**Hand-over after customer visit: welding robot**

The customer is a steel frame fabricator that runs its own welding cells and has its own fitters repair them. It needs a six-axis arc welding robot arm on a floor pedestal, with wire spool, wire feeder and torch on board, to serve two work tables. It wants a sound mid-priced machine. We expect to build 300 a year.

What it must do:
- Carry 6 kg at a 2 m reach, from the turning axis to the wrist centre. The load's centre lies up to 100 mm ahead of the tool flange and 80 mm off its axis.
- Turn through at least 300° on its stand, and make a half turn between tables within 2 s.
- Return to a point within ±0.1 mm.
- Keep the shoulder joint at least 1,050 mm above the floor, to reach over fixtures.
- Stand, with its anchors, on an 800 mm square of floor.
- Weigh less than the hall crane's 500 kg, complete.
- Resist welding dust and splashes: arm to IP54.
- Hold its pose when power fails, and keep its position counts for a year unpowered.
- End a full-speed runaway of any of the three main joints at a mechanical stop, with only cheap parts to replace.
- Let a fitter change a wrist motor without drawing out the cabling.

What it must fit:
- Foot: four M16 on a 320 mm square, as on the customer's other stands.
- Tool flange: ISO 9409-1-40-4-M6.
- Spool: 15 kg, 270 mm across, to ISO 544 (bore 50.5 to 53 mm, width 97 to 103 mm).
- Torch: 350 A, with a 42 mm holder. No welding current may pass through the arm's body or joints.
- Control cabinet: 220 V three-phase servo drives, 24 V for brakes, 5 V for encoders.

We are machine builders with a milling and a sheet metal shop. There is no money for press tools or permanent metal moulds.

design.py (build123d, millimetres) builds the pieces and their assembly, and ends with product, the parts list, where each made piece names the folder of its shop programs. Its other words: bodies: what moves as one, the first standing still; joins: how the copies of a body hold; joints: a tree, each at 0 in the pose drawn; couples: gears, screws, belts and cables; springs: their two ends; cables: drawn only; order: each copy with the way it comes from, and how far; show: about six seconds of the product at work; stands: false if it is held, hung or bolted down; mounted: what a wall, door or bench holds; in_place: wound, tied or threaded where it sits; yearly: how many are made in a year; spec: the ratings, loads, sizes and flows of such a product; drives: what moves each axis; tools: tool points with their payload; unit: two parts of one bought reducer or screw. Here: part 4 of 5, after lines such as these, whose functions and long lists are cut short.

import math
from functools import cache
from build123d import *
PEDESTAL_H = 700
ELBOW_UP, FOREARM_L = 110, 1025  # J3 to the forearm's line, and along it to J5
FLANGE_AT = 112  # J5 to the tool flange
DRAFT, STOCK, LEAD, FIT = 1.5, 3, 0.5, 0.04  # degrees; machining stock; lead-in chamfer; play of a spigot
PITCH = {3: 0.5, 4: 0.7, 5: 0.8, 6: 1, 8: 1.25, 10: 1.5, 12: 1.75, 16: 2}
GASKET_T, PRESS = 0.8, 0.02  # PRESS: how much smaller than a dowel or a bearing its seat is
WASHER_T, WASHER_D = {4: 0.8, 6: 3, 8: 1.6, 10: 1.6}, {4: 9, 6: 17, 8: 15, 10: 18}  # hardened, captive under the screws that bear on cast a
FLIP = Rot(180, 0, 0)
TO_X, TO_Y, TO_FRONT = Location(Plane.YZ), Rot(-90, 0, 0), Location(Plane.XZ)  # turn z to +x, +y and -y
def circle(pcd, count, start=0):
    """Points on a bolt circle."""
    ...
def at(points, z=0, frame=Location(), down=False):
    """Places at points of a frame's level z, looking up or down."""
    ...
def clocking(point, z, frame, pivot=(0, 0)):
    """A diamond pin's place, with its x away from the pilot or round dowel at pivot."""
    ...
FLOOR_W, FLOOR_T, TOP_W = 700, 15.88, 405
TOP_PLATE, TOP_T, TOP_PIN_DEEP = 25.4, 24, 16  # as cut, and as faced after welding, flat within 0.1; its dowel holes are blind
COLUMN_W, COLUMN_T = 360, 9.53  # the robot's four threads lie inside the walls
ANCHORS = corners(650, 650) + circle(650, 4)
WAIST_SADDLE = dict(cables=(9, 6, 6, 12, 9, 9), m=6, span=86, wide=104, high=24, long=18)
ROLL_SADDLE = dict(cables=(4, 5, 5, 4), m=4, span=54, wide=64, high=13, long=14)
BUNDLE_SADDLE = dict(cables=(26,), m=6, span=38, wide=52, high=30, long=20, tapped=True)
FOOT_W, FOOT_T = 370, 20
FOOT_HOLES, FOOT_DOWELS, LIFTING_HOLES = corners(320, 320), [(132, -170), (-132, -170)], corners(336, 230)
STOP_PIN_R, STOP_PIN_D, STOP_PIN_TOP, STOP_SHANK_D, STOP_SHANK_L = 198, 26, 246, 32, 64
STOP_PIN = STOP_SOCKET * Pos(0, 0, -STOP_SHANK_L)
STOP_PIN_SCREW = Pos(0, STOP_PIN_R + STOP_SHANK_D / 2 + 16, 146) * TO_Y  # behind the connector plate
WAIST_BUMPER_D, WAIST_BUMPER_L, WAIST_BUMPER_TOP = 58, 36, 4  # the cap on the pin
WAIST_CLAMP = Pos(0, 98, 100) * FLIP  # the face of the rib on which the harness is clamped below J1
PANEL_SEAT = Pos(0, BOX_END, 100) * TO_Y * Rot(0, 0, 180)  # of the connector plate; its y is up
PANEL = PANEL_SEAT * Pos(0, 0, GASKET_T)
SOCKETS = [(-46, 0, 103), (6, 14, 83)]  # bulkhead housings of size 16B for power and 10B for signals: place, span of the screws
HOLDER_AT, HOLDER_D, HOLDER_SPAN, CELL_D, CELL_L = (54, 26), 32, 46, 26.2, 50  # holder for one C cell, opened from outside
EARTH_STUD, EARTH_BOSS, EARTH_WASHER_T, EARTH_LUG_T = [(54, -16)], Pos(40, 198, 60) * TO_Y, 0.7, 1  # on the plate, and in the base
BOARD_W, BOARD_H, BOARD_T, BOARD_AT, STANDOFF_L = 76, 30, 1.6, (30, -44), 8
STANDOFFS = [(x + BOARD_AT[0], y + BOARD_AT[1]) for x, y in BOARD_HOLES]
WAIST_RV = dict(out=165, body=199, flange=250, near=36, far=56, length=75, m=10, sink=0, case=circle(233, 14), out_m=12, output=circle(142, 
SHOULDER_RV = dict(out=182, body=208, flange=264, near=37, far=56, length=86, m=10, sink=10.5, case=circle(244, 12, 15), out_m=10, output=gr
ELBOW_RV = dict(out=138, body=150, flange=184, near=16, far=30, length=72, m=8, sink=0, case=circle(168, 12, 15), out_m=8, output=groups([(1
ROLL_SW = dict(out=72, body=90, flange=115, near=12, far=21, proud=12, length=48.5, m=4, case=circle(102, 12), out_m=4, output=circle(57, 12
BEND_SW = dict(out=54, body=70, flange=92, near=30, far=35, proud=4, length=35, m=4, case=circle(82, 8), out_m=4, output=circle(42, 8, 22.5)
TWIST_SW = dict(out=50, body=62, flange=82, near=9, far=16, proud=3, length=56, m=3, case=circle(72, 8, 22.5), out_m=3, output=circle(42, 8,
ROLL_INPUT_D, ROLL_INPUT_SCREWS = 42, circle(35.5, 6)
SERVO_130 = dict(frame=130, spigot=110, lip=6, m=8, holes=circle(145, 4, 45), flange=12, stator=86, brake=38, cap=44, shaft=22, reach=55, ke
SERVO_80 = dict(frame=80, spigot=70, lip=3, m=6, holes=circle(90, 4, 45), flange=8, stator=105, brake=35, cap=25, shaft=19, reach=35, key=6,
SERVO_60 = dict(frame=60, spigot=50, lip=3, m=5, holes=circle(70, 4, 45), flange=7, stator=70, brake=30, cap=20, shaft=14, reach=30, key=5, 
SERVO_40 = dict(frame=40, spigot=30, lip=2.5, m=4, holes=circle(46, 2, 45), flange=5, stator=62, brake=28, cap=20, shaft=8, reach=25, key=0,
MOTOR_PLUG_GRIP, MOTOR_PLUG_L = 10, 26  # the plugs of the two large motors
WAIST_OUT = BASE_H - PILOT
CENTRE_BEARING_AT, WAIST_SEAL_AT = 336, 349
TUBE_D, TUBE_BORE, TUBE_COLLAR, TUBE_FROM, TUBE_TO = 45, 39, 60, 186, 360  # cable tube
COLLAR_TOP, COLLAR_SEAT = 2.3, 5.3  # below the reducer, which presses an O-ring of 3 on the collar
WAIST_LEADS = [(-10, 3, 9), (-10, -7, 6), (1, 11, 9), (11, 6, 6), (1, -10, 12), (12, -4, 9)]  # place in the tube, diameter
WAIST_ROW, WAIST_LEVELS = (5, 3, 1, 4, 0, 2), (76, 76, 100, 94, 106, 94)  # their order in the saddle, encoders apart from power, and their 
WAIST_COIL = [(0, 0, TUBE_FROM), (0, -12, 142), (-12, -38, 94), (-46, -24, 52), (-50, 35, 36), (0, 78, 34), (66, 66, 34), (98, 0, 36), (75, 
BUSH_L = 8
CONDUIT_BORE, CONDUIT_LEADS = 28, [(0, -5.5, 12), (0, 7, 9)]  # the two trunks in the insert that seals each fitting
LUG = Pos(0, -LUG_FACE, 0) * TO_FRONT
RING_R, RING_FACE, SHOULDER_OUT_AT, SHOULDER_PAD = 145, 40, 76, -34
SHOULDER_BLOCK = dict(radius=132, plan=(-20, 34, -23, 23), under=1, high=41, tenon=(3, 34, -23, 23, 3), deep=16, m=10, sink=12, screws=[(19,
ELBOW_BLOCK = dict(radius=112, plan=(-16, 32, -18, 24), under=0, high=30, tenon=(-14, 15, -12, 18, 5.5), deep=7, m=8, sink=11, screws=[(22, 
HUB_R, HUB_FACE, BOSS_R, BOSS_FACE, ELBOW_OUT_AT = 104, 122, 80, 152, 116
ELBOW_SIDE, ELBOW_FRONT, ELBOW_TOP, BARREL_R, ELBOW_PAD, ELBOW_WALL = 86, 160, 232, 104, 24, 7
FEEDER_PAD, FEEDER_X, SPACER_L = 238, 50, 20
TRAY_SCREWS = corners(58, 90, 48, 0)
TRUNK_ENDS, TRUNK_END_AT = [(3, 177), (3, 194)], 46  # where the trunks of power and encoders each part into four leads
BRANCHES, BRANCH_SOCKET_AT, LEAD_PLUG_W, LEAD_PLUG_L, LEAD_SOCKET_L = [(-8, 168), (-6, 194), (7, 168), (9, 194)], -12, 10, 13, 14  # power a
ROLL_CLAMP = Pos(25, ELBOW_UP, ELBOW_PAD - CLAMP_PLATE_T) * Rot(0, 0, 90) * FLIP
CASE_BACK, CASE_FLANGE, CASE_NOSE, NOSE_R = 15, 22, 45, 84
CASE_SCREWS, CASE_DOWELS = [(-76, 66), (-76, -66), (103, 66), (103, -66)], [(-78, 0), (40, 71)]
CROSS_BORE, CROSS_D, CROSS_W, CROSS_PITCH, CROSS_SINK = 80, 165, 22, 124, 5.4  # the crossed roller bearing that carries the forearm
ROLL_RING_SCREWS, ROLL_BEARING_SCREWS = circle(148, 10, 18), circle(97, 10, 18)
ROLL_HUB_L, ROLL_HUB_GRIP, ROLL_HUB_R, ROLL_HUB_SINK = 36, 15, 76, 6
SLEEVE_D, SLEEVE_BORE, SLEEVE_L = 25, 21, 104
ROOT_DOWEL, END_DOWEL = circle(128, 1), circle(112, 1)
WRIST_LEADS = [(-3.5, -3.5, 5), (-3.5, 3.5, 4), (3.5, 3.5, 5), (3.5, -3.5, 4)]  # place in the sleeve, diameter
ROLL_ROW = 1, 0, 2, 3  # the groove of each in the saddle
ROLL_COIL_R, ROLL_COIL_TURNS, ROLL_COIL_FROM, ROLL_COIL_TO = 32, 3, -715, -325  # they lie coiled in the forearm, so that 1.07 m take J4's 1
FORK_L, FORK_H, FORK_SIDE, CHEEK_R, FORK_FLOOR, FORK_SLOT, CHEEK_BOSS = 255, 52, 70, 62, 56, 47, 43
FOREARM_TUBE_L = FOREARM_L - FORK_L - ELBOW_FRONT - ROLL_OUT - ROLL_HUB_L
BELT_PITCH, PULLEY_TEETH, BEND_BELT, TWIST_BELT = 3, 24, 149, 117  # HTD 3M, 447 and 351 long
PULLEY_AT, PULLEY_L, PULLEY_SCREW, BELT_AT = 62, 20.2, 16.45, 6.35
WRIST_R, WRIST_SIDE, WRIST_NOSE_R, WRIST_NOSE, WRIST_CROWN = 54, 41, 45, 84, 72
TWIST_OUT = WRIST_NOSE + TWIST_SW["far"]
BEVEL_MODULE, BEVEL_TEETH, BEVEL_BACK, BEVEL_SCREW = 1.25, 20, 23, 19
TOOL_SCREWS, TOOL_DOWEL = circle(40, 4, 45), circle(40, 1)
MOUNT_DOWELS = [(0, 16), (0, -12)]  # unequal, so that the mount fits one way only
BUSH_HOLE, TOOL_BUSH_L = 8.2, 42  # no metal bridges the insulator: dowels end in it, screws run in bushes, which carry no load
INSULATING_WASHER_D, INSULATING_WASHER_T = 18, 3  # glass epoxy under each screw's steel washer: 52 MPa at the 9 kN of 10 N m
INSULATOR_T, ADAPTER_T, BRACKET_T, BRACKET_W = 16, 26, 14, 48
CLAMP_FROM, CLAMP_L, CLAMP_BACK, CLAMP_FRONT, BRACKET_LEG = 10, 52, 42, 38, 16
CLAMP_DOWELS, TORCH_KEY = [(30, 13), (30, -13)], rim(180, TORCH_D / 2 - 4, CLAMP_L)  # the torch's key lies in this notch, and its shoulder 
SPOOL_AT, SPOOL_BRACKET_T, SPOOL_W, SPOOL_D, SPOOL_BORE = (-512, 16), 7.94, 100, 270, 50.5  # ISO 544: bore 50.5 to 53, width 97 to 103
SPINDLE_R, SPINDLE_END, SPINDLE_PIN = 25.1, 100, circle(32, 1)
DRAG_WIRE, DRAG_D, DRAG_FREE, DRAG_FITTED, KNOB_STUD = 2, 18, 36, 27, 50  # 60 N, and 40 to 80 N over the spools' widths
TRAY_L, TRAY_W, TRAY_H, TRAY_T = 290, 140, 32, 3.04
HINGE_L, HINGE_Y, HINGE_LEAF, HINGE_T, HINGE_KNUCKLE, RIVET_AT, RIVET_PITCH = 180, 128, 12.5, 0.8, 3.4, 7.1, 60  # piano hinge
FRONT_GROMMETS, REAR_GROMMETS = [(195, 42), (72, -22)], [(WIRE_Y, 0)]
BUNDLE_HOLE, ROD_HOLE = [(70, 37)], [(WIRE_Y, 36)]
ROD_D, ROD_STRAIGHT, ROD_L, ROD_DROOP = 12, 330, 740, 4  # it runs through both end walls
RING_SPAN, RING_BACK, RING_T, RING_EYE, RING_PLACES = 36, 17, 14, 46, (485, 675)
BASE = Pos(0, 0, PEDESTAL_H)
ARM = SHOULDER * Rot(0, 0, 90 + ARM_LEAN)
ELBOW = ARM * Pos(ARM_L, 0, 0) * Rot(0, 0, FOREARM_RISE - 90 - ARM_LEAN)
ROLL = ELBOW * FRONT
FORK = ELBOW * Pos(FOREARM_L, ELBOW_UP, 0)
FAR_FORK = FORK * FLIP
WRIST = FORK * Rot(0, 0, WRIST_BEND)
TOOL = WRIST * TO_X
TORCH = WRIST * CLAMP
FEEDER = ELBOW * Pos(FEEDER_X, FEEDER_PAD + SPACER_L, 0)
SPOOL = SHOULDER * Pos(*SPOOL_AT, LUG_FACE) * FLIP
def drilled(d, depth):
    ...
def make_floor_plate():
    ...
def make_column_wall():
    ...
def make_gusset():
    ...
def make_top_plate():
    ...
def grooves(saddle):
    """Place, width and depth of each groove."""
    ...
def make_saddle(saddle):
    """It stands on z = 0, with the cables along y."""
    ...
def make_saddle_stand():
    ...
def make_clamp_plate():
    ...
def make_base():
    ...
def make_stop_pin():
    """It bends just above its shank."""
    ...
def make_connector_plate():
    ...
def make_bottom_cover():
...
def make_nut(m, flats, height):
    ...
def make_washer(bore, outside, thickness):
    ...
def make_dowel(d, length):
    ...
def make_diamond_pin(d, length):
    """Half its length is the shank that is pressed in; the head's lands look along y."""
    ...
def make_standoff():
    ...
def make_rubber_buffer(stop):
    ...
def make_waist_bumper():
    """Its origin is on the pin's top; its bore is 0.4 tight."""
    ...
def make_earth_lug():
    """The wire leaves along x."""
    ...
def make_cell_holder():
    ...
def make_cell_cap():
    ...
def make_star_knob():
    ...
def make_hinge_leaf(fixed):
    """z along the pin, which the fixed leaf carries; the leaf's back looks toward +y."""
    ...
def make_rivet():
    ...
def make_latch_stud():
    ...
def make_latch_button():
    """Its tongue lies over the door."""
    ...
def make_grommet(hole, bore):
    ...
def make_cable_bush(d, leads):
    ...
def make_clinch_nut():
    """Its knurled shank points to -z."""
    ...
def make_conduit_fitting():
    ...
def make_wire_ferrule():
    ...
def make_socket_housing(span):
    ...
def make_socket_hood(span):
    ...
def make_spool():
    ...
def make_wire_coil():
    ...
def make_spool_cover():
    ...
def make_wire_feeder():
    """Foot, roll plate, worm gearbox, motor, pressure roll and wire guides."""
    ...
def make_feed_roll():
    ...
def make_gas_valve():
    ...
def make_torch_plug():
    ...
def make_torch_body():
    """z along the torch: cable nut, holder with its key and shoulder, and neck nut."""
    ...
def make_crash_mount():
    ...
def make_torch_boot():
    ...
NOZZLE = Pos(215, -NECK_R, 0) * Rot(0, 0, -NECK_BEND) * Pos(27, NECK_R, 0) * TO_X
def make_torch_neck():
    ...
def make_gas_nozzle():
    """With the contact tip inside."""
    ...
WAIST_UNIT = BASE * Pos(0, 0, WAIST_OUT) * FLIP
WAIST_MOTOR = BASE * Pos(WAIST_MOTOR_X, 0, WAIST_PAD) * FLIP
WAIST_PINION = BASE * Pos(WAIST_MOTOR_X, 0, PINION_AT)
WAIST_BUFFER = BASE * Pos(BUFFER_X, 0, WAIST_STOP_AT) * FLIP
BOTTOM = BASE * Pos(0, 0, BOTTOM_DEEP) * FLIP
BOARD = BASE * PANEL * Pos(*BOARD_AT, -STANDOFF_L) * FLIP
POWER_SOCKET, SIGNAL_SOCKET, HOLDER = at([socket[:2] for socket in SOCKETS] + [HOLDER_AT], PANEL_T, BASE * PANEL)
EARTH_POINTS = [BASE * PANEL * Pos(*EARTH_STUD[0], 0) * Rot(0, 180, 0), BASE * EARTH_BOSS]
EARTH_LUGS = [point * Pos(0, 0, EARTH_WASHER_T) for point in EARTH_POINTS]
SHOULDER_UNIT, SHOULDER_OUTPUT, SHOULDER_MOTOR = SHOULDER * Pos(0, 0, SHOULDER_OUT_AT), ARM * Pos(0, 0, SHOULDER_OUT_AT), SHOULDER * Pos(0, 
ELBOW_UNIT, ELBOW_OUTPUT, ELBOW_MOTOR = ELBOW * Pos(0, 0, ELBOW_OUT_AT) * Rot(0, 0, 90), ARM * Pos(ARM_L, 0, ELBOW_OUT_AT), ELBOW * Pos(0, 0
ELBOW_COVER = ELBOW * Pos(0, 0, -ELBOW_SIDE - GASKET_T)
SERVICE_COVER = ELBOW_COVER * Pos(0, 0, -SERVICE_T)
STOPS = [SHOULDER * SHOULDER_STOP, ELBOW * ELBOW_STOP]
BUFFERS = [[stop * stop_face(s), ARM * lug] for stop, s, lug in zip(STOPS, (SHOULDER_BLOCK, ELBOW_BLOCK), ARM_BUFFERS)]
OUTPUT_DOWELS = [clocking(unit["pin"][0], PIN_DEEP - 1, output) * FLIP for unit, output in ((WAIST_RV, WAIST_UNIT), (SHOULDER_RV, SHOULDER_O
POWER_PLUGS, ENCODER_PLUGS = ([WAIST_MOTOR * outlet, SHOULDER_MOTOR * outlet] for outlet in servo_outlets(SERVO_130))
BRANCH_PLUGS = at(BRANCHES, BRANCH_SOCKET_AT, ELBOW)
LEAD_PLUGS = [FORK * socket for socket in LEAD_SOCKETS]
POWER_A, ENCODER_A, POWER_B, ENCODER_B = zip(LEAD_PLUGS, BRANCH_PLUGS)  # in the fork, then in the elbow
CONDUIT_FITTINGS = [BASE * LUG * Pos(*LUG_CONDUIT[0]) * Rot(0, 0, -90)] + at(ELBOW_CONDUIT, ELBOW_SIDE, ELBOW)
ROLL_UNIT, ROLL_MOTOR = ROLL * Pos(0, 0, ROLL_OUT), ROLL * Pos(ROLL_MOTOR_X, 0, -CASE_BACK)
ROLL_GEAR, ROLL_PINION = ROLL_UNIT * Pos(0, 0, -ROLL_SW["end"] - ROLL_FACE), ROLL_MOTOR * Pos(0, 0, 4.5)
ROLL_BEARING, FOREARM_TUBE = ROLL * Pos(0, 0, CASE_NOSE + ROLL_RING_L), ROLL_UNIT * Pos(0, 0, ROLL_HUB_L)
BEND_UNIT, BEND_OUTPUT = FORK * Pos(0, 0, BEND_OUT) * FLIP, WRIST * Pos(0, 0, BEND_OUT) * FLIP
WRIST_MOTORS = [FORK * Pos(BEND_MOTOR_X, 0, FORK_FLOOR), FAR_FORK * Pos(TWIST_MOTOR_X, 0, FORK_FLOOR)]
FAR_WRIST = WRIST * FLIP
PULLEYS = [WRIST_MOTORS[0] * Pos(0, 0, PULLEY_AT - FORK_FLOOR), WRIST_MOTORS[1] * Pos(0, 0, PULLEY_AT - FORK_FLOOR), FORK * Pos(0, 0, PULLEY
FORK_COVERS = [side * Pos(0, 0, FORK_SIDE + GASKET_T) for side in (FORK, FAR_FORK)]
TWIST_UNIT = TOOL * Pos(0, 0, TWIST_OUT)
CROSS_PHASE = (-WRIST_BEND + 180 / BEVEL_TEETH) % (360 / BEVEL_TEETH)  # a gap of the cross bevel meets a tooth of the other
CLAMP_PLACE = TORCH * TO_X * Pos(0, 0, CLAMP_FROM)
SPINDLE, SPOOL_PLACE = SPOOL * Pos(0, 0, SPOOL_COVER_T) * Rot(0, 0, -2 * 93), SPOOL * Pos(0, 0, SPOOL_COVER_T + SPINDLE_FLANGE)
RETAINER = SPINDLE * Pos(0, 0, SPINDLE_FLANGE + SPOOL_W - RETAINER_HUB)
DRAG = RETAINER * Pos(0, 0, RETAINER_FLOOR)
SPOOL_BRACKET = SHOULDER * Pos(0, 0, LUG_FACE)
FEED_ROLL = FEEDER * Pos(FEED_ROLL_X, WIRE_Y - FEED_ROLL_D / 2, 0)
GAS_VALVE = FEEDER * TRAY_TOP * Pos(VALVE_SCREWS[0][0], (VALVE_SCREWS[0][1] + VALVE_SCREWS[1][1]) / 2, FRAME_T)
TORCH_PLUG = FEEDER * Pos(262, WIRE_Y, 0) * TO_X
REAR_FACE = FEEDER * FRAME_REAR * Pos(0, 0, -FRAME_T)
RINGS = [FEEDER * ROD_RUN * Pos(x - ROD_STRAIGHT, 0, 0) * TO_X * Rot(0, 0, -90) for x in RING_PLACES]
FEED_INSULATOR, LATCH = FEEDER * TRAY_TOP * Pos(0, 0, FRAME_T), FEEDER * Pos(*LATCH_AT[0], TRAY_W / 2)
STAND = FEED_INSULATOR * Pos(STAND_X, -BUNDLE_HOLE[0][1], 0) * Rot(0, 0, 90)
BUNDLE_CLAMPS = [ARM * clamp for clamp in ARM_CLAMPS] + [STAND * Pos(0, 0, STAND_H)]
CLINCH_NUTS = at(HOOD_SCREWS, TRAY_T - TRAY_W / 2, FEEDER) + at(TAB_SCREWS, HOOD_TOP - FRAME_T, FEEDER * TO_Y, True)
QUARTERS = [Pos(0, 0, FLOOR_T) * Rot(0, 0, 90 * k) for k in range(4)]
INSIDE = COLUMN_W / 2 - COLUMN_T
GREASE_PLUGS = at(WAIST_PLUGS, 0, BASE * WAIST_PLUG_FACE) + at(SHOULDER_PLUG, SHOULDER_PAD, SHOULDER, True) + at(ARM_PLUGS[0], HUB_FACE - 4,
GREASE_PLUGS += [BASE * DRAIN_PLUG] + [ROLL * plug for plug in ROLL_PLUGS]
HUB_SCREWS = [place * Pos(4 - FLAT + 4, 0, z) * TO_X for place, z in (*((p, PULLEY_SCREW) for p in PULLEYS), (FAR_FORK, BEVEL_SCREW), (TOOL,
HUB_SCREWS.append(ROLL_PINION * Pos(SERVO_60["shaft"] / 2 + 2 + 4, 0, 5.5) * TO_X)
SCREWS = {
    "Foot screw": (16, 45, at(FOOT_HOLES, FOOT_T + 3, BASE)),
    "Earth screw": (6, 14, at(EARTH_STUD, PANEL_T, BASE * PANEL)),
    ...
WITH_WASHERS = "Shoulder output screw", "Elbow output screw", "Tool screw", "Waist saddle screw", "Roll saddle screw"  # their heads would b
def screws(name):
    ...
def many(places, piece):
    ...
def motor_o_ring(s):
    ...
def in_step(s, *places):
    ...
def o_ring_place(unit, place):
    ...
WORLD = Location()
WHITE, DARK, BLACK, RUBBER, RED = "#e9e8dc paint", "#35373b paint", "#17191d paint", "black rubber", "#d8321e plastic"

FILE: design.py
IRON, DUCTILE, CAST_ALUMINIUM, MILD, ALUMINIUM, GEAR_STEEL, C45 = "cast iron", "ductile iron", "aluminium A356", "mild steel S235", "aluminium 6061-T6", "case-hardening steel 16MnCr5", "steel C45"  # the foundry delivers A356 heat-treated to T6


def spot(place, *point):
    return [round(v, 4) for v in (place * Pos(*point)).position]


def way(place, *direction):
    """A direction of that frame; its z if none is given."""
    return [round(v, 6) for v in (place * Pos(*(direction or (0, 0, 1)))).position - place.position]


def one(*names):
    return [f"{name}-1" for name in names]


def each(name, *numbers):
    return [f"{name}-{k}" for k in numbers]


def every(*names):
    """All screws of these kinds."""
    return [f"{name}-{k + 1}" for name in names for k in range(len(SCREWS[name][2]))]


def half_of(name, k):
    copies = every(name)
    return copies[k * len(copies) // 2:(k + 1) * len(copies) // 2]


def motor(name, k=1):
    return [f"{name} motor {part}-{k}" for part in ("stator", "brake", "encoder", "rotor")]


def in_line(room):
    """The four pairs of in-line connectors in the fork (1) or the elbow (2)."""
    return [[f"{kind} {half} {coding}-{room}" for half in ("socket", "plug")] for coding in "AB" for kind in ("Lead", "Encoder")]


def made(material, finishes):
    return {name: {"folder": name.lower().replace(" ", "_"), "material": material, "finish": finish} for finish, names in finishes.items() for name in names}


def bought(name, finish, grams, threads=(), **more):
    return {"bought": name, "finish": finish, "grams": grams, **({"threads": list(threads)} if threads else {}), **more}


def thread(d, length, place=WORLD, male=False, pitch=None):
    return {"male": male, "d": d, "pitch": pitch or PITCH[d], "from": spot(place, 0, 0, 0), "to": spot(place, 0, 0, -length)}


def servo_pieces(name, s, rating, grams):
    title = f"AC servo motor {rating}, 220 V, frame {s['frame']}, with 24 V brake and absolute encoder" + (", and a lip seal on the shaft" if "cord" in s else "")
    centre = [thread(6, 20, Pos(0, 0, s["reach"]))] if s["frame"] > 60 else []
    sealed = {f"{name} motor O-ring": {"bought": f"ORING {s['spigot']}x{s['cord']}"}} if "cord" in s else {}
    power, encoder = ([thread(d, MOTOR_PLUG_GRIP, outlet, True, 1)] if s is SERVO_130 else [] for d, outlet in zip(s["outlets"], servo_outlets(s)))
    return {**sealed, f"{name} motor stator": bought(title, BLACK, round(0.56 * grams)), f"{name} motor rotor": bought(title, "steel", round(0.24 * grams), centre),
            f"{name} motor brake": bought(title, "blackened steel", round(0.17 * grams), power), f"{name} motor encoder": bought(title, RED, round(0.03 * grams), encoder)}


def washer_screw(m, length):
    return bought(f"socket cap screw M{m}x{length}, class 12.9, zinc flake coated, with captive hardened washer {WASHER_D[m]} x {WASHER_T[m]}", "zinc steel", round(0.0062 * m * m * (length + 2.6 * m)), [thread(m, length - WASHER_T[m], male=True)], material="steel")


def diamond_pin(d, length):
    return bought(f"diamond locating pin {d} m6 x {length}, head {d - FIT:.2f}, hardened and ground", "steel", round(0.0048 * d * d * length, 1), material="steel")


def cycloid_pieces(name, unit, title, grams, input_name, input_grams):
    outputs = [thread(unit["out_m"], 2.4 * unit["out_m"], p) for p in at(unit["output"])]
    return {f"{name} reducer case": bought(title, WHITE, round(0.38 * grams), material="steel"), f"{name} reducer carrier": bought(title, "steel", round(0.62 * grams), outputs),
            input_name: bought(title, "steel", input_grams), f"{name} O-ring": {"bought": "ORING {}x{}".format(*o_ring_of(unit))}}


def wave_pieces(name, unit, title, grams):
    outputs = [thread(unit["out_m"], unit["deep"], p) for p in at(unit["output"])]
    inputs = [thread(3, 4.5, p) for p in at(ROLL_INPUT_SCREWS, -unit["end"], down=True)] if unit is ROLL_SW else []
    return {f"{name} reducer housing": bought(title, WHITE if unit is TWIST_SW else "blackened steel", round(0.7 * grams), material="steel"), f"{name} reducer output": bought(title, "steel", round(0.2 * grams), outputs), f"{name} wave generator": bought(title, "steel", round(0.1 * grams), inputs)}


def bearing_pieces(name, title, grams):
    return {f"{name} bearing {ring} ring": bought(title, "steel", round(share * grams, 1)) for ring, share in (("outer", 0.65), ("inner", 0.35))}


def rings(name):
    return one(f"{name} bearing outer ring", f"{name} bearing inner ring")


def hinge(name, on, moves, place, sweep=None, **more):
    return {"name": name, "type": "hinge", "on": on, "moves": moves, "at": spot(place, 0, 0, 0), "axis": way(place), **({"range": sweep} if sweep else {}), **more}


def put(copies, place=WORLD, travel=60, **more):
    """It comes down the z of that frame."""
    return {"put": [copies] if isinstance(copies, str) else copies, "from": way(place), "travel": travel, **more}


def led_in(copies, place, *moves):
    """It comes by straight moves in that frame, which are listed from its place outward."""
    return {"put": copies, "path": [way(place, *move) for move in moves]}


def screwed(name, half=None, travel=0):
    copies = every(name) if half is None else half_of(name, half)
    _, length, places = SCREWS[name]
    return put(copies, places[every(name).index(copies[0])], travel or length + 12)


def along_the_tube(name, frame, points):
    """Screws that are brought in between the forearm's flanges, and run 250 along it on the driver."""
    return [led_in([copy], frame, (0, 0, 250), (*point, 0)) for copy, point in zip(every(name), points)]


def group(name, place, travel, *steps):
    return [{"group": name, "steps": list(steps)}, put("@" + name, place, travel)]


def cable(d, *stretches, finish=RUBBER):
    """A stretch is a body, a frame and its points; a point's second triple is its direction."""
    stops = [(body, Vector(spot(place, *p[:3])), Vector(way(place, *p[3:])) if p[3:] else None) for body, place, *points in stretches for p in points]
    through = []
    for k, (body, here, heading) in enumerate(stops):
        back, on = here - stops[max(k - 1, 0)][1], stops[min(k + 1, len(stops) - 1)][1] - here
        heading = heading or (back * on.length ** 2 + on * back.length ** 2 if back.length and on.length else back + on)
        through.append([body, [round(v, 1) for v in here], [round(v, 3) for v in heading.normalized()]])
    return {"d": d, "finish": finish, "through": through}


# The ways of the cables, as stretches

def in_groove(saddle, k):
    """Through that groove of a saddle, along its y."""
    x, _, depth = grooves(saddle)[k]
    return [(x, side * saddle["long"] / 2, depth / 2, 0, 1, 0) for side in (-1, 1)]


LOWER_LOOP = [("turret", BASE, (16, -114, 397, 0, -1, 0), (44, -187, 369), (113, -223, 343), (193, -228, 363)),
              ("lower arm", ARM, (-108, -6, 220), (-38, -49, 205), (43, -44, 185), (125, -30, 169), (195, -18, 161), (360, -6, 163), (555, 0, 168, 1, 0, 0), (640, -8, 176), (708, 0, 203))]
UPPER_LOOP = [("elbow", ELBOW, (-33, -1, 276), (-42, 71, 282), (-28, 137, 251), (-7, 175, 192), (5, 185, 120, 0, 0, -1))]
BUNDLE = [("base", WORLD, (-640, 440, 13), (-420, 230, 34), (-290, 90, 140), (-240, -30, 310), (-220, -148, 405), (-157, -214, 475), (-64, -221, 581), (45, -225, 750)),
          ("turret", BASE, (150, -248, 205), (228, -278, 370)), ("lower arm", ARM, (-60, -22, 256), (30, -4, 212), (105, 2, 199)),
          *(("lower arm", clamp, *in_groove(BUNDLE_SADDLE, 0)) for clamp in BUNDLE_CLAMPS[:2]), ("lower arm", ARM, (640, 16, 202), (716, 40, 204)),
          ("elbow", ELBOW, (-108, 5, 242), (-141, 82, 237), (-149, 159, 207), (-132, 221, 153), (-92, 267, 96), (-31, 311, 59)), ("elbow", FEEDER, (-4, *BUNDLE_HOLE[0], 1, 0, 0), (58, *BUNDLE_HOLE[0], 1, 0, 0))]
TORCH_ARCH = [("elbow", RINGS[1], (RING_SPAN, 0, RING_T, 0, 0, 1)), ("elbow", ELBOW, (905, 298, 0)), ("flange", ELBOW, (1197, 85, 0, 0.05, -1, 0)), ("flange", TORCH, (-20, 0, 0, 1, 0, 0))]


def coiled(x, y):
    """The way of the lead that lies at this place in the cable tube, along the coil in the base."""
    line, offset, heading, points = [Vector(p) for p in WAIST_COIL], Vector(x, y, 0), Vector(0, 0, -1), []
    for back, here, on in zip(line, line[1:], line[2:]):
        ahead = (on - back).normalized()
        offset, heading = offset - (heading + ahead) * offset.dot(ahead) / (1 + heading.dot(ahead)), ahead
        points.append(tuple(here + offset))
    return points[::-1]


def up_the_waist(socket, lead, *stretches):
    """From that socket through the saddle, the coil, the cable tube and its bush."""
    (x, y, d), k = WAIST_LEADS[lead], WAIST_ROW.index(lead)
    start, gather = (SOCKETS[socket][0] + 11 * (1 - k % 3), 2, -4, 0, 0, -1), (grooves(WAIST_SADDLE)[k][0] - 19, 47, WAIST_LEVELS[k])
    return cable(d, ("base", BASE * PANEL, start), ("base", BASE * WAIST_CLAMP, *in_groove(WAIST_SADDLE, k)), ("base", BASE, gather, *coiled(x, y), (x, y, TUBE_FROM, 0, 0, 1)),
                 ("turret", BASE, (x, y, TUBE_TO + BUSH_L, 0, 0, 1)), *stretches)


def into_plug(place):
    return ("turret", place, (0, 0, MOTOR_PLUG_L, 0, 0, -1))


def trunk(k, *points):
    """From the waist through the conduit and the inserts of its two fittings, to where it parts in the elbow."""
    x, y, _ = CONDUIT_LEADS[k]
    return [("turret", BASE, *points), ("turret", CONDUIT_FITTINGS[0], (x, y, -12, 0, 0, 1), (x, y, 14, 0, 0, 1)), ("turret", BASE, *LOWER_LOOP[0][3:]), LOWER_LOOP[1], UPPER_LOOP[0][:-1],
            ("elbow", CONDUIT_FITTINGS[1], (x, y, 14, 0, 0, -1), (x, y, -12, 0, 0, -1)), ("elbow", ELBOW, (*TRUNK_ENDS[k], TRUNK_END_AT, 0, 0, -1))]


def from_trunk(k, across, up):
    x, y = TRUNK_ENDS[k]
    return ("elbow", ELBOW, (x + across, y + up, TRUNK_END_AT, 0, 0, -1))


def branch(d, plug, *stretches):
    """Two leads: from a trunk's end to that socket, and on from its plug."""
    place = BRANCH_PLUGS[plug]
    return [cable(d, from_trunk(plug % 2, 2.5 if plug > 1 else -2.5, 2.5), ("elbow", place, (0, 0, LEAD_SOCKET_L, 0, 0, -1))), cable(d, ("elbow", place, (0, 0, -LEAD_PLUG_L, 0, 0, -1)), *stretches)]


def to_the_wrist(lead, behind, *points):
    """Unbroken from a trunk's end through the saddle, the sleeve of the roll joint, the coil in the forearm and its bush, to its socket in the fork."""
    (y, z, d), steps = WRIST_LEADS[lead], 4 * ROLL_COIL_TURNS
    coil = [(ROLL_COIL_FROM + (ROLL_COIL_TO - ROLL_COIL_FROM) * k / steps, *circle(2 * ROLL_COIL_R, 1, math.degrees(math.atan2(z, y)) + 90 * k)[0]) for k in range(steps + 1)]
    return cable(d, from_trunk(lead % 2, 2.5 if lead > 1 else -2.5, -2.5), ("elbow", ELBOW, *behind), ("elbow", ELBOW * ROLL_CLAMP, *in_groove(ROLL_SADDLE, ROLL_ROW[lead])), ("elbow", ELBOW, (135, ELBOW_UP + y, z, 1, 0, 0)),
                 ("forearm", FORK, (-775, y, z, 1, 0, 0), *coil, (-FORK_L - 14, y, z, 1, 0, 0), (2 - FORK_L, y, z, 1, 0, 0), *points), ("forearm", LEAD_PLUGS[lead], (0, 0, LEAD_SOCKET_L, 0, 0, -1)))


def flying_lead(lead, *points):
    """From its plug to a wrist motor."""
    return cable(WRIST_LEADS[lead][2], ("forearm", LEAD_PLUGS[lead], (0, 0, -LEAD_PLUG_L, 0, 0, -1)), ("forearm", FORK, *points))


if __name__ == "__main__":
    assembly = Compound(children=[
        make_floor_plate(),  # Floor plate-1
        *many([q * Pos(-INSIDE, -INSIDE, 0) * TO_FRONT for q in QUARTERS], make_column_wall()),  # Column wall
        *many([q * Rot(0, 0, 45) * Pos(INSIDE * math.sqrt(2) + COLUMN_T / 2, COLUMN_T / 2, 0) * TO_FRONT for q in QUARTERS], make_gusset()),  # Gusset
        Pos(0, 0, PEDESTAL_H - TOP_T) * make_top_plate(),  # Top plate-1
        *many(at(ANCHORS, 56), drilled(16, 56)),  # Anchor stud
        *many(at(ANCHORS, FLOOR_T) + at(FOOT_HOLES, FOOT_T, BASE), make_washer(17, 30, 3)),  # Washer
        *many(at(ANCHORS, FLOOR_T + 3), make_nut(16, 24, 14.8)),  # Anchor nut
        *many(at(FOOT_DOWELS[:1], 1 - TOP_PIN_DEEP, BASE), make_dowel(12, 30)),  # Foot dowel
        clocking(FOOT_DOWELS[1], 1 - TOP_PIN_DEEP, BASE, FOOT_DOWELS[0]) * make_diamond_pin(12, 30),  # Foot diamond pin-1
        BASE * make_base(),  # Base-1
        BASE * STOP_PIN * make_stop_pin(),  # Stop pin-1
        BASE * Pos(0, STOP_PIN_R, STOP_PIN_TOP) * make_waist_bumper(),  # Waist bumper-1
        BASE * STOP_PIN_SCREW * make_set_screw(8, 16),  # Stop pin screw-1
        BASE * WAIST_CLAMP * make_saddle(WAIST_SADDLE),  # Waist saddle-1
        BOTTOM * make_bottom_gasket(),  # Bottom gasket-1
        BOTTOM * Pos(0, 0, GASKET_T) * make_bottom_cover(),  # Bottom cover-1
        BASE * PANEL_SEAT * make_panel_gasket(),  # Panel gasket-1
        BASE * PANEL * make_connector_plate(),  # Connector plate-1
        *many(EARTH_POINTS, make_washer(6.4, 11, EARTH_WASHER_T)),  # Earth washer
        *many(EARTH_LUGS, make_earth_lug()),  # Earth lug
        EARTH_LUGS[0] * Pos(0, 0, EARTH_LUG_T) * make_nut(6, 10, 5.2),  # Earth nut-1
        POWER_SOCKET * make_socket_housing(SOCKETS[0][2]),  # Socket-1

        POWER_SOCKET * make_socket_hood(SOCKETS[0][2]),  # Plug hood-1
        SIGNAL_SOCKET * make_socket_housing(SOCKETS[1][2]),  # Signal socket-1
        SIGNAL_SOCKET * make_socket_hood(SOCKETS[1][2]),  # Signal hood-1
        HOLDER * make_cell_holder(),  # Cell holder-1
        HOLDER * Pos(0, 0, 8) * drilled(CELL_D, CELL_L),  # Cell-1
        HOLDER * Pos(0, 0, 16) * make_cell_cap(),  # Cell cap-1
        *many(at(STANDOFFS, 0, BASE * PANEL, True), make_standoff()),  # Standoff
        BOARD * make_battery_board(),  # Battery board-1
        BASE * Pos(0, 0, WAIST_OUT) * make_cable_tube(),  # Cable tube-1
        BASE * Pos(0, 0, WAIST_OUT - COLLAR_TOP / 2) * make_o_ring(TUBE_COLLAR - 6, 3),  # Tube O-ring-1
        WAIST_UNIT * make_cycloid_case(WAIST_RV),  # Waist reducer case-1
        WAIST_UNIT * make_cycloid_carrier(WAIST_RV),  # Waist reducer carrier-1
        WAIST_UNIT * make_centre_gear(),  # Waist centre gear-1
        *many(OUTPUT_DOWELS[:2], make_diamond_pin(10, 24)),  # Output dowel
        OUTPUT_DOWELS[2] * make_diamond_pin(8, 24),  # Elbow dowel-1
        o_ring_place(WAIST_RV, WAIST_UNIT) * make_o_ring(*o_ring_of(WAIST_RV)),  # Waist O-ring-1
        BASE * make_turret(),  # Turret-1
        BASE * Pos(0, 0, CENTRE_BEARING_AT) * make_bearing_ring(60, 78, 10, True),  # Centre bearing outer ring-1
        BASE * Pos(0, 0, CENTRE_BEARING_AT) * make_bearing_ring(60, 78, 10, False),  # Centre bearing inner ring-1
        BASE * Pos(0, 0, WAIST_SEAL_AT + 8) * FLIP * make_lip_seal(TUBE_D, 62, 8),  # Waist seal-1
        BASE * Pos(0, 0, TUBE_TO + 1) * make_cable_bush(TUBE_D + 4, WAIST_LEADS),  # Waist bush-1
        *many(in_step(SERVO_130, WAIST_MOTOR, SHOULDER_MOTOR), motor_o_ring(SERVO_130)),  # Main motor O-ring
        *many([WAIST_MOTOR, SHOULDER_MOTOR], make_servo_stator(SERVO_130)),  # Main motor stator
        *many([WAIST_MOTOR, SHOULDER_MOTOR], make_servo_rotor(SERVO_130)),  # Main motor rotor
        *many([WAIST_MOTOR, SHOULDER_MOTOR], make_servo_brake(SERVO_130)),  # Main motor brake
        *many([WAIST_MOTOR, SHOULDER_MOTOR], make_servo_encoder(SERVO_130)),  # Main motor encoder
        *many(POWER_PLUGS, make_motor_plug(SERVO_130["outlets"][0])),  # Motor power plug
        *many(ENCODER_PLUGS, make_motor_plug(SERVO_130["outlets"][1])),  # Motor encoder plug
        WAIST_PINION * make_waist_pinion(),  # Waist pinion-1
        WAIST_PINION * FLIP * make_washer(6.4, 30, 4),  # Pinion washer-1
        WAIST_BUFFER * make_waist_buffer(),  # Waist buffer-1
        SHOULDER_UNIT * make_cycloid_case(SHOULDER_RV),  # Shoulder reducer case-1
        SHOULDER_OUTPUT * make_cycloid_carrier(SHOULDER_RV),  # Shoulder reducer carrier-1
        SHOULDER_UNIT * make_input_gear(SHOULDER_RV, SERVO_130, SHOULDER_PAD - SHOULDER_OUT_AT),  # Shoulder input gear-1
        o_ring_place(SHOULDER_RV, SHOULDER_UNIT) * make_o_ring(*o_ring_of(SHOULDER_RV)),  # Shoulder O-ring-1
        STOPS[0] * make_stop_block(SHOULDER_BLOCK),  # Shoulder stop-1
        STOPS[1] * make_stop_block(ELBOW_BLOCK),  # Elbow stop-1
        *many(BUFFERS[0], make_rubber_buffer(SHOULDER_BLOCK)),  # Shoulder buffer
        *many(BUFFERS[1], make_rubber_buffer(ELBOW_BLOCK)),  # Elbow buffer
        *many(GREASE_PLUGS, make_plug(10, 8, 14, 5)),  # Grease plug
        *many(CONDUIT_FITTINGS, make_conduit_fitting()),  # Conduit fitting
        *many([fitting * Pos(0, 0, -10) for fitting in CONDUIT_FITTINGS], make_cable_bush(CONDUIT_BORE + 1.5, CONDUIT_LEADS)),  # Conduit insert
        *many(BUNDLE_CLAMPS, make_saddle(BUNDLE_SADDLE)),  # Bundle saddle
        ARM * make_lower_arm(),  # Lower arm-1
        ELBOW_UNIT * make_cycloid_case(ELBOW_RV),  # Elbow reducer case-1
        ELBOW_OUTPUT * make_cycloid_carrier(ELBOW_RV),  # Elbow reducer carrier-1
        ELBOW_UNIT * make_input_gear(ELBOW_RV, SERVO_80, ELBOW_PAD - ELBOW_OUT_AT),  # Elbow input gear-1
        o_ring_place(ELBOW_RV, ELBOW_UNIT) * make_o_ring(*o_ring_of(ELBOW_RV)),  # Elbow O-ring-1
        ELBOW * make_elbow_housing(),  # Elbow housing-1
        ELBOW * make_clamp_plate(),  # Clamp plate-1
        ELBOW * ROLL_CLAMP * make_saddle(ROLL_SADDLE),  # Roll saddle-1
        *many(in_step(SERVO_80, ELBOW_MOTOR), motor_o_ring(SERVO_80)),  # Elbow motor O-ring
        ELBOW_MOTOR * make_servo_stator(SERVO_80),  # Elbow motor stator-1
        ELBOW_MOTOR * make_servo_rotor(SERVO_80),  # Elbow motor rotor-1
        ELBOW_MOTOR * make_servo_brake(SERVO_80),  # Elbow motor brake-1
        ELBOW_MOTOR * make_servo_encoder(SERVO_80),  # Elbow motor encoder-1
        ELBOW_COVER * make_elbow_gasket(),  # Elbow gasket-1
        ELBOW_COVER * make_elbow_cover(),  # Elbow cover-1
        ELBOW_COVER * make_service_gasket(),  # Service gasket-1
        SERVICE_COVER * make_service_cover(),  # Service cover-1
        *many(at(CASE_DOWELS[:1], -10, ROLL), make_dowel(8, 20)),  # Case dowel
        clocking(CASE_DOWELS[1], -10, ROLL, CASE_DOWELS[0]) * make_diamond_pin(8, 20),  # Case diamond pin-1
        ROLL * make_roll_case(),  # Roll case-1
        ROLL * Pos(0, 0, -CASE_BACK) * make_lip_seal(SLEEVE_D, 40, 7),  # Roll seal-1
        *many(in_step(SERVO_60, ROLL_MOTOR), motor_o_ring(SERVO_60)),  # Roll motor O-ring
        ROLL_MOTOR * make_servo_stator(SERVO_60),  # Roll motor stator-1
        ROLL_MOTOR * make_servo_rotor(SERVO_60),  # Roll motor rotor-1
        ROLL_MOTOR * make_servo_brake(SERVO_60),  # Roll motor brake-1
        ROLL_MOTOR * make_servo_encoder(SERVO_60),  # Roll motor encoder-1
        ROLL_PINION * make_roll_pinion(),  # Roll pinion-1
        ROLL_GEAR * make_roll_gear(),  # Roll gear-1
        ROLL_UNIT * make_wave_housing(ROLL_SW),  # Roll reducer housing-1
        ROLL_UNIT * make_wave_output(ROLL_SW),  # Roll reducer output-1
        ROLL_UNIT * make_wave_generator(ROLL_SW),  # Roll wave generator-1
        ROLL * Pos(0, 0, CASE_NOSE) * make_roll_ring(),  # Roll ring-1
        ROLL_BEARING * make_cross_ring(True),  # Roll bearing outer ring-1
        ROLL_BEARING * make_cross_ring(False),  # Roll bearing inner ring-1
        ROLL_UNIT * make_roll_hub(),  # Roll hub-1
        ROLL_UNIT * Pos(0, 0, ROLL_HUB_GRIP) * make_cable_sleeve(),  # Cable sleeve-1
        *many(at(ROOT_DOWEL, -10, FOREARM_TUBE), make_dowel(6, 20)),  # Root dowel
        FOREARM_TUBE * make_forearm_tube(),  # Forearm tube-1
        FOREARM_TUBE * Pos(0, 0, FOREARM_TUBE_L - BUSH_L / 2) * make_cable_bush(62, WRIST_LEADS),  # Forearm bush-1
        *many(at(END_DOWEL, -8, FORK * FORK_BACK), make_dowel(5, 16)),  # Fork dowel
        FORK * make_fork(),  # Fork-1
        *many([cover * Pos(0, 0, -GASKET_T) for cover in FORK_COVERS], make_fork_gasket()),  # Fork gasket
        *many(FORK_COVERS, make_fork_cover()),  # Fork cover
        *many(WRIST_MOTORS, make_motor_plate()),  # Motor plate
        *many(WRIST_MOTORS, make_servo_stator(SERVO_40)),  # Wrist motor stator
        *many(WRIST_MOTORS, make_servo_rotor(SERVO_40)),  # Wrist motor rotor
        *many(WRIST_MOTORS, make_servo_brake(SERVO_40)),  # Wrist motor brake
        *many(WRIST_MOTORS, make_servo_encoder(SERVO_40)),  # Wrist motor encoder
        *many(POWER_A, make_lead_socket("A")),  # Lead socket A
        *many(POWER_A, make_lead_plug("A")),  # Lead plug A
        *many(POWER_B, make_lead_socket("B")),  # Lead socket B
        *many(POWER_B, make_lead_plug("B")),  # Lead plug B
        *many(ENCODER_A, make_encoder_socket("A")),  # Encoder socket A
        *many(ENCODER_A, make_encoder_plug("A")),  # Encoder plug A
        *many(ENCODER_B, make_encoder_socket("B")),  # Encoder socket B
        *many(ENCODER_B, make_encoder_plug("B")),  # Encoder plug B
        *many(PULLEYS, make_pulley()),  # Pulley
        *many(HUB_SCREWS, make_set_screw(4, 4)),  # Hub screw
        FORK * Pos(0, 0, PULLEY_AT + BELT_AT) * make_belt(BEND_BELT),  # Bend belt-1
        FAR_FORK * Pos(0, 0, PULLEY_AT + BELT_AT) * make_belt(TWIST_BELT),  # Twist belt-1
        BEND_UNIT * make_wave_housing(BEND_SW),  # Bend reducer housing-1
        BEND_OUTPUT * make_wave_output(BEND_SW),  # Bend reducer output-1
        BEND_UNIT * make_wave_generator(BEND_SW),  # Bend wave generator-1
        WRIST * make_wrist_body(),  # Wrist body-1
        TOOL * Pos(0, 0, -WRIST_CROWN) * FLIP * make_plug(20, 12, 26, 10),  # Wrist plug-1
        FAR_WRIST * make_trunnion(),  # Trunnion-1
        FAR_FORK * Pos(0, 0, FORK_FLOOR) * make_bearing_cap(),  # Bearing cap-1
        FAR_FORK * Pos(0, 0, FORK_FLOOR - 7) * make_bearing_ring(25, 37, 7, True),  # Cheek bearing outer ring-1
        FAR_FORK * Pos(0, 0, FORK_FLOOR - 7) * make_bearing_ring(25, 37, 7, False),  # Cheek bearing inner ring-1
        FAR_FORK * Pos(0, 0, BEVEL_BACK + 1) * make_bearing_ring(8, 19, 6, True),  # Bevel bearing outer ring-1
        FAR_FORK * Pos(0, 0, BEVEL_BACK + 1) * make_bearing_ring(8, 19, 6, False),  # Bevel bearing inner ring-1
        FAR_FORK * Pos(0, 0, FORK_FLOOR - 3) * make_bearing_ring(8, 16, 5, True),  # Pulley bearing outer ring-1
        FAR_FORK * Pos(0, 0, FORK_FLOOR - 3) * make_bearing_ring(8, 16, 5, False),  # Pulley bearing inner ring-1
        FAR_FORK * make_cross_shaft(),  # Cross shaft-1
        FAR_FORK * Pos(0, 0, FORK_FLOOR + 2) * make_shaft_spacer(),  # Shaft spacer-1
        FAR_FORK * make_bevel_gear(CROSS_PHASE),  # Cross bevel-1
        TOOL * make_bevel_gear(0),  # Twist bevel-1
        TWIST_UNIT * make_wave_housing(TWIST_SW),  # Twist reducer housing-1
        TWIST_UNIT * make_wave_output(TWIST_SW),  # Twist reducer output-1
        TWIST_UNIT * make_wave_generator(TWIST_SW),  # Twist wave generator-1
        TWIST_UNIT * make_tool_flange(),  # Tool flange-1
        *many(at(TOOL_DOWEL, TWIST_OUT, TOOL), make_dowel(6, 20)),  # Tool dowel
        *many(at(MOUNT_DOWELS, FLANGE_AT + INSULATOR_T - 6, TOOL), make_dowel(6, 45)),  # Mount dowel
        *many(at(TOOL_SCREWS, FLANGE_AT + INSULATOR_T, TOOL), make_washer(6.2, 8, TOOL_BUSH_L)),  # Insulating bush
        *many(at(TOOL_SCREWS, BRACKET_AT + BRACKET_T, TOOL), make_washer(BUSH_HOLE, INSULATING_WASHER_D, INSULATING_WASHER_T)),  # Insulating washer
        TOOL * Pos(0, 0, FLANGE_AT) * make_insulator(),  # Insulator-1
        TOOL * Pos(0, 0, FLANGE_AT + INSULATOR_T) * make_torch_adapter(),  # Torch adapter-1
        WRIST * make_torch_bracket(),  # Torch bracket-1
        CLAMP_PLACE * make_torch_clamp(),  # Torch clamp-1
        CLAMP_PLACE * CLAMP_PINS[0] * Pos(0, 0, -10) * make_dowel(6, 20),  # Clamp dowel-1
        clocking(CLAMP_DOWELS[1], -BRACKET_LEG - 10, WRIST * CLAMP_SEAT, CLAMP_DOWELS[0]) * make_diamond_pin(6, 20),  # Clamp diamond pin-1
        TORCH * TO_X * make_torch_body(),  # Torch body-1
        TORCH * TO_X * make_crash_mount(),  # Crash mount-1
        TORCH * TO_X * make_torch_boot(),  # Torch boot-1
        TORCH * make_torch_neck(),  # Torch neck-1
        TORCH * NOZZLE * make_gas_nozzle(),  # Gas nozzle-1
        SPOOL_BRACKET * make_spool_bracket(),  # Spool bracket-1
        BASE * LUG * Pos(0, 0, SPOOL_BRACKET_T) * make_bracket_plate(),  # Bracket plate-1
        SPOOL_BRACKET * GUIDE_HOLE * make_wire_ferrule(),  # Wire ferrule-1
        SPOOL * make_spool_cover(),  # Spool cover-1
        SPINDLE * make_spool_spindle(),  # Spool spindle-1
        *many(at(SPINDLE_PIN, SPINDLE_END - 10, SPINDLE), make_dowel(6, 30)),  # Spindle dowel
        SPOOL_PLACE * make_spool(),  # Spool-1
        SPOOL_PLACE * make_wire_coil(),  # Welding wire-1
        SPOOL_PLACE * Pos(0, 0, SPOOL_W) * make_washer(52, 78, 2.5),  # Felt ring-1
        RETAINER * make_spool_retainer(),  # Spool retainer-1
        DRAG * make_drag_spring(),  # Drag spring-1
        DRAG * Pos(0, 0, DRAG_FITTED) * make_star_knob(),  # Drag knob-1
        *many(at(TRAY_SCREWS, -TRAY_T - SPACER_L, FEEDER * TRAY_TOP), make_washer(8.4, 18, SPACER_L)),  # Tray spacer
        FEEDER * make_feeder_tray(),  # Feeder tray-1
        FEEDER * make_feeder_frame(),  # Feeder frame-1
        FEEDER * make_feeder_door(),  # Feeder door-1
        FEEDER * LEAVES[0] * make_hinge_leaf(True),  # Wall leaf-1
        FEEDER * LEAVES[1] * make_hinge_leaf(False),  # Door leaf-1
        *many([FEEDER * place for place in WALL_RIVETS + DOOR_RIVETS], make_rivet()),  # Hinge rivet
        LATCH * make_latch_stud(),  # Latch stud-1
        LATCH * make_latch_button(),  # Latch button-1
        FEEDER * make_feeder_hood(),  # Feeder hood-1
        *many(CLINCH_NUTS, make_clinch_nut()),  # Clinch nut
        FEED_INSULATOR * make_feeder_insulator(),  # Feeder insulator-1
        STAND * make_saddle_stand(),  # Saddle stand-1
        FEEDER * make_wire_feeder(),  # Wire feeder-1
        FEED_ROLL * make_feed_roll(),  # Feed roll-1
        GAS_VALVE * make_gas_valve(),  # Gas valve-1
        TORCH_PLUG * make_torch_plug(),  # Torch plug-1
        *many(at(FRONT_GROMMETS, 0, FEEDER * FRAME_FRONT) + at(REAR_GROMMETS, 0, REAR_FACE, True), make_grommet(18, 14)),  # Grommet
        *many(at(BUNDLE_HOLE, 0, REAR_FACE, True), make_grommet(32, 26)),  # Bundle grommet
        FEEDER * ROD * make_cable_rod(),  # Cable rod-1
        *many(at(ROD_HOLE, 0, FEEDER * FRAME_FRONT), make_grommet(18, ROD_D)),  # Rod grommet
        *many(at(ROD_HOLE, 0, FEEDER * FRAME_REAR) + at(ROD_HOLE, 0, REAR_FACE, True), make_nut(12, 18, 6)),  # Rod nut
        *many(RINGS, make_cable_ring()),  # Cable ring
        *many([ring * Pos(-ROD_D / 2 - 10, 0, RING_T / 2) * TO_X * FLIP for ring in RINGS], make_set_screw(5, 10)),  # Ring screw
        *screws("Foot screw"),  # Foot screw
        *screws("Earth screw"),  # Earth screw
        *screws("Base earth screw"),  # Base earth screw
        *screws("Bottom screw"),  # Bottom screw
        *screws("Panel screw"),  # Panel screw
        *screws("Socket screw"),  # Socket screw
        *screws("Board screw"),  # Board screw
        *screws("Waist output screw"),  # Waist output screw
        *screws("Waist case screw"),  # Waist case screw
        *screws("Waist motor screw"),  # Waist motor screw
        *screws("Pinion screw"),  # Pinion screw
        *screws("Buffer screw"),  # Buffer screw
        *screws("Shoulder case screw"),  # Shoulder case screw
        *screws("Shoulder motor screw"),  # Shoulder motor screw
        *screws("Input screw"),  # Input screw
        *screws("Shoulder output screw"),  # Shoulder output screw
        *screws("Shoulder stop screw"),  # Shoulder stop screw
        *screws("Stop screw"),  # Stop screw
        *screws("Waist saddle screw"),  # Waist saddle screw
        *screws("Pad screw"),  # Pad screw
        *screws("Clamp plate screw"),  # Clamp plate screw
        *screws("Roll saddle screw"),  # Roll saddle screw
        *screws("Stand screw"),  # Stand screw
        *screws("Elbow output screw"),  # Elbow output screw
        *screws("Elbow case screw"),  # Elbow case screw
        *screws("Elbow motor screw"),  # Elbow motor screw
        *screws("Elbow cover screw"),  # Elbow cover screw
        *screws("Service screw"),  # Service screw
        *screws("Roll case screw"),  # Roll case screw
        *screws("Roll motor screw"),  # Roll motor screw
        *screws("Roll gear screw"),  # Roll gear screw
        *screws("Roll unit screw"),  # Roll unit screw
        *screws("Roll ring screw"),  # Roll ring screw
        *screws("Roll bearing screw"),  # Roll bearing screw
        *screws("Roll hub screw"),  # Roll hub screw
        *screws("Root screw"),  # Root screw
        *screws("Fork screw"),  # Fork screw
        *screws("Cheek screw"),  # Cheek screw
        *screws("Wrist motor screw"),  # Wrist motor screw
        *screws("Plate screw"),  # Plate screw
        *screws("Fork cover screw"),  # Fork cover screw
        *screws("Bend output screw"),  # Bend output screw
        *screws("Trunnion screw"),  # Trunnion screw
        *screws("Twist unit screw"),  # Twist unit screw
        *screws("Flange screw"),  # Flange screw
        *screws("Tool screw"),  # Tool screw
        *screws("Clamp screw"),  # Clamp screw
        *screws("Pinch screw"),  # Pinch screw
        *screws("Lug screw"),  # Lug screw
        *screws("Spindle screw"),  # Spindle screw
        *screws("Tray screw"),  # Tray screw
        *screws("Feeder screw"),  # Feeder screw
        *screws("Insulator screw"),  # Insulator screw
        *screws("Valve screw"),  # Valve screw
        *screws("Hood screw"),  # Hood screw
    ])

product = {
    "name": "Six-axis arc welding robot on a pedestal",
    "yearly": 300,
    "pieces": {
        **made(MILD, {DARK: ["Floor plate", "Column wall", "Gusset", "Top plate"], WHITE: ["Connector plate", "Bottom cover", "Bracket plate", "Service cover", "Feeder tray", "Feeder frame", "Feeder door", "Feeder hood"], BLACK: ["Spool bracket"],
                      "zinc steel": ["Motor plate", "Clamp plate", "Stop pin"]}),
        **made("spring steel", {"steel": ["Drag spring"]}),
        **made("alloy steel 42CrMo4", {"zinc steel": ["Cable rod"]}),
        **made(IRON, {WHITE: ["Base"]}),
        **made(DUCTILE, {WHITE: ["Turret"]}),
        **made(CAST_ALUMINIUM, {WHITE: ["Lower arm", "Elbow housing", "Elbow cover", "Forearm tube", "Fork", "Fork cover", "Wrist body"]}),
        **made(ALUMINIUM, {WHITE: ["Roll case", "Roll ring", "Roll hub"], "aluminium": ["Bearing cap", "Torch adapter", "Torch bracket", "Torch clamp", "Spool spindle", "Spool retainer"]}),
        **made(GEAR_STEEL, {"steel": ["Waist pinion", "Roll gear", "Roll pinion"]}),
        **made(C45, {"steel": ["Cable tube", "Cable sleeve", "Trunnion", "Cross shaft", "Shaft spacer", "Tool flange"], "blackened steel": ["Waist buffer"], "#8d8a55 paint": ["Shoulder stop"], WHITE: ["Elbow stop"]}),
        **made("phenolic laminate", {"black plastic": ["Insulator", "Feeder insulator"]}),
        **made("acetal (POM)", {"white plastic": ["Cable ring"], "black plastic": ["Waist saddle", "Roll saddle", "Bundle saddle", "Saddle stand"]}),
        **made("rubber NBR", {RUBBER: ["Panel gasket", "Bottom gasket", "Elbow gasket", "Service gasket", "Fork gasket"]}),  # 1 mm sheet, cut and drawn as squeezed by a fifth
        **made("FR4", {"green plastic": ["Battery board"]}),

        **{name: washer_screw(m, length) if name in WITH_WASHERS else {"bought": f"ISO4762 M{m}x{length}", "finish": "blackened steel" if "Foot" in name else "zinc steel"} for name, (m, length, _) in SCREWS.items()},
        "Anchor stud": {"bought": "ROD M16x56"}, "Washer": {"bought": "ISO7089 M16"}, "Anchor nut": {"bought": "ISO4032 M16"}, "Rod nut": {"bought": "ISO4035 M12"},
        "Earth washer": bought("serrated lock washer DIN 6798 A for M6, 6.4 x 11 x 0.7", "zinc steel", 0.3, material="steel"), "Earth lug": bought("ring terminal M6 for 4 mm2, tinned copper", "steel", 2, material="copper"),
        "Earth nut": {"bought": "ISO4032 M6"}, "Tube O-ring": {"bought": f"ORING {TUBE_COLLAR - 6}x3"},
        "Hub screw": {"bought": "ISO4026 M4x4"}, "Ring screw": {"bought": "ISO4026 M5x10"}, "Stop pin screw": {"bought": "ISO4026 M8x16"},
        "Foot dowel": {"bought": "ISO2338 12x30"}, "Case dowel": {"bought": "ISO2338 8x20"}, "Root dowel": {"bought": "ISO2338 6x20"}, "Fork dowel": {"bought": "ISO2338 5x16"}, "Tool dowel": {"bought": "ISO2338 6x20"}, "Mount dowel": {"bought": "ISO2338 6x45"},
        "Foot diamond pin": diamond_pin(12, 30), "Output dowel": diamond_pin(10, 24), "Elbow dowel": diamond_pin(8, 24), "Case diamond pin": diamond_pin(8, 20), "Clamp diamond pin": diamond_pin(6, 20),
        "Clamp dowel": {"bought": "ISO2338 6x20"}, "Spindle dowel": {"bought": "ISO2338 6x30"}, "Hinge rivet": {"bought": "RIVET 3x2.7"},
        "Insulating bush": bought(f"insulating sleeve for M6, 6.2 x 8 x {TOOL_BUSH_L}, glass epoxy tube", "black plastic", 1.5, material="FR4"),
        "Insulating washer": bought(f"insulating washer {BUSH_HOLE} x {INSULATING_WASHER_D} x {INSULATING_WASHER_T}, glass epoxy laminate G11, 350 MPa", "black plastic", 1.1, material="FR4"),
        "Clinch nut": bought("self-clinching nut M4 for a 5.4 hole, knurled, steel", "zinc steel", 0.7, [thread(4, 3.4, Pos(0, 0, 2))]),
        "Pinion washer": bought("shaft end washer M6, 30 x 4, steel", "zinc steel", 21),
        "Tray spacer": bought("aluminium round spacer M8 x 20, plain, outside 18", "aluminium", 11),
        "Standoff": bought("male-female hexagon standoff M3 x 8 + 3, 5.5 across flats, brass", "brass", 1.6, [thread(3, 3, male=True), thread(3, 6, Pos(0, 0, STANDOFF_L))]),
        "Grease plug": bought("screw plug DIN908 M10x1, steel, hexagon socket 5", "zinc steel", 8, [thread(10, 8, male=True, pitch=1)]),
        "Wrist plug": bought("grease plug M20x1.5 with collar and hexagon socket", WHITE, 42, [thread(20, 12, male=True, pitch=1.5)], material="steel"),
        **{name: bought("polyurethane stop buffer {buffer} x {buffer}, 95 Shore A, with M8 stud".format(**stop), finish, grams, [thread(8, 10, male=True)], material="rubber") for name, stop, finish, grams in (
            ("Shoulder buffer", SHOULDER_BLOCK, RUBBER, 75), ("Elbow buffer", ELBOW_BLOCK, "#e2dfcc plastic", 36))},
        "Waist bumper": bought(f"polyurethane buffer cap {WAIST_BUMPER_D} x {WAIST_BUMPER_L}, 95 Shore A, for a {STOP_PIN_D} pin", "#e2dfcc plastic", 95, material="rubber"),
        **servo_pieces("Main", SERVO_130, "2 kW, 9.5 N m, up to 4000 rpm", 8600), **servo_pieces("Elbow", SERVO_80, "1 kW, 3.2 N m, up to 5000 rpm", 3900),
        **servo_pieces("Roll", SERVO_60, "400 W, 1.27 N m, up to 6000 rpm", 1800), **servo_pieces("Wrist", SERVO_40, "100 W, 0.32 N m, up to 6000 rpm", 750),
        # The faces of the cycloidal outputs and of the strain wave flanges are closed with liquid gasket, which is left off
        **cycloid_pieces("Waist", WAIST_RV, "cycloidal reducer, hollow, 36.75 to 1, 980 N m, tilting moment 2450 N m and 4900 in an emergency stop", 19500, "Waist centre gear", 2400),
        **cycloid_pieces("Shoulder", SHOULDER_RV, "cycloidal reducer, 121 to 1, 1078 N m", 17400, "Shoulder input gear", 450),
        **cycloid_pieces("Elbow", ELBOW_RV, "cycloidal reducer, 121 to 1, 412 N m", 7200, "Elbow input gear", 280),
        **wave_pieces("Roll", ROLL_SW, "strain wave reducer without output bearing, size 25 with hollow shaft, 50 to 1, 39 N m", 1450),
        **wave_pieces("Bend", BEND_SW, "strain wave reducer, size 17 with input shaft, 80 to 1, 22 N m", 950),
        **wave_pieces("Twist", TWIST_SW, "strain wave reducer, size 17 with input shaft, 50 to 1, 16 N m", 1000),
        **bearing_pieces("Centre", "thin section bearing 60 x 78 x 10, radial, clearance C3, 11.4 kN", 104),
        **{f"Roll bearing {ring} ring": bought("bolted crossed roller bearing 80 x 165 x 22, sealed, static 50.9 kN", finish, grams, threads, material="steel") for ring, finish, grams, threads in (
            ("outer", WHITE, 1480, []), ("inner", "steel", 1120, [thread(5, CROSS_W, p) for p in at(ROLL_BEARING_SCREWS, CROSS_W)]))},
        **bearing_pieces("Cheek", "BEARING 6805 2RS", 22), **bearing_pieces("Bevel", "BEARING 698 2RS C3", 7), **bearing_pieces("Pulley", "BEARING 688 2RS C3", 4),
        "Waist seal": bought("rotary shaft seal 45 x 62 x 8, type A, nbr", RUBBER, 16, material="rubber NBR"),
        "Roll seal": bought("rotary shaft seal 25 x 40 x 7, type A, nbr", RUBBER, 8, material="rubber NBR"),
        "Pulley": bought("timing pulley HTD 3M, 24 teeth, 9 mm belt, bore 8", "aluminium", 14, [thread(4, 4, Pos(8, 0, PULLEY_SCREW) * TO_X)]),
        **{f"{name} belt": bought(f"timing belt round-tooth 3 mm, 9 wide, endless, {teeth * BELT_PITCH} long", RUBBER, round(teeth / 14), material="rubber", flexible=True) for name, teeth in (("Bend", BEND_BELT), ("Twist", TWIST_BELT))},
        **{name: bought("mitre gear, module 1.25, 20 teeth, bore 8, hardened steel", "steel", 26, [thread(4, 6, Pos(10, 0, BEVEL_SCREW) * TO_X)]) for name in ("Cross bevel", "Twist bevel")},
        **{name: bought("heavy-duty connector, size 16B, keyed, modular inserts for 400 V: 6 x 40 A, 8 x 16 A, 17 x 10 A and earth, with locking lever, seal and gland", "#a9acae paint", grams) for name, grams in (("Socket", 290), ("Plug hood", 340))},
        **{name: bought("heavy-duty connector, size 10B, keyed, 42 x 10 A, with locking lever, seal and gland", "#a9acae paint", grams) for name, grams in (("Signal socket", 190), ("Signal hood", 240))},
        **{name: bought(title, "steel", grams, [thread(d, MOTOR_PLUG_GRIP, pitch=1)]) for (name, title, grams), d in zip((
            ("Motor power plug", "circular plug, size 23, keyed, 6 poles, 630 V 30 A, with gland", 120), ("Motor encoder plug", "circular plug, size 17, keyed, 12 poles, screened, with gland", 60)), SERVO_130["outlets"])},
        **{f"Lead {half} {coding}": bought(f"in-line connector, latching, coding {coding}, 6 poles, 250 V 15 A", "black plastic", 3, material="PA6") for half in ("socket", "plug") for coding in "AB"},
        **{f"Encoder {half} {coding}": bought(f"circular in-line connector, push-pull, coding {coding}, 8 poles, 30 V 2 A, screened metal shell with screen clamp", "steel", 9, material="brass") for half in ("socket", "plug") for coding in "AB"},
        "Cell holder": bought("panel holder for one C cell, sealed, with leads", "black plastic", 30, [thread(30, 8, Pos(0, 0, 16), pitch=1.5)], material="PA6"),
        "Cell cap": bought("screw cap of the cell holder, with seal and contact", "black plastic", 14, [thread(30, 8, male=True, pitch=1.5)], material="PA6"),
        "Cell": bought("primary lithium cell LS26500, size C, 3.6 V 7.7 Ah, not rechargeable", "#d9dde0 plastic", 48),
        "Drag knob": bought(f"star knob DIN 6336, 50 across, with stud M10 x {KNOB_STUD}", "black plastic", 70, [thread(10, KNOB_STUD, male=True)]),
        **{name: bought(f"piano hinge 25 x {HINGE_T}, {HINGE_L} long, steel", "zinc steel", 20, material="steel") for name in ("Wall leaf", "Door leaf")},
        **{name: bought("turn button with friction spring and self-clinching stud for an 8 hole", finish, 4) for name, finish in (("Latch stud", "zinc steel"), ("Latch button", "black plastic"))},
        "Conduit fitting": bought("conduit fitting M32x1.5 for 36 mm conduit, polyamide, IP66, with thread seal", "black plastic", 35, [thread(32, 12, male=True, pitch=1.5)], material="PA6"),
        "Conduit insert": bought(f"split sealing insert for a {CONDUIT_BORE} mm bore, two cables of 12 and 9 mm, rubber", RUBBER, 5, material="rubber"),
        "Wire ferrule": bought("wire conduit ferrule M12x1, brass, with insulating liner", "brass", 30, [thread(12, 8, male=True, pitch=1)]),
        "Grommet": bought("rubber grommet for a 18 mm hole, 18 x 14, 1.9 mm panel", RUBBER, 2, material="rubber"),
        "Rod grommet": bought("rubber grommet for a 18 mm hole, 18 x 12, 1.9 mm panel", RUBBER, 2, material="rubber"),
        "Waist bush": bought("split cable clamp bush for a 48 mm bore, six leads, rubber", RUBBER, 14, material="rubber"),
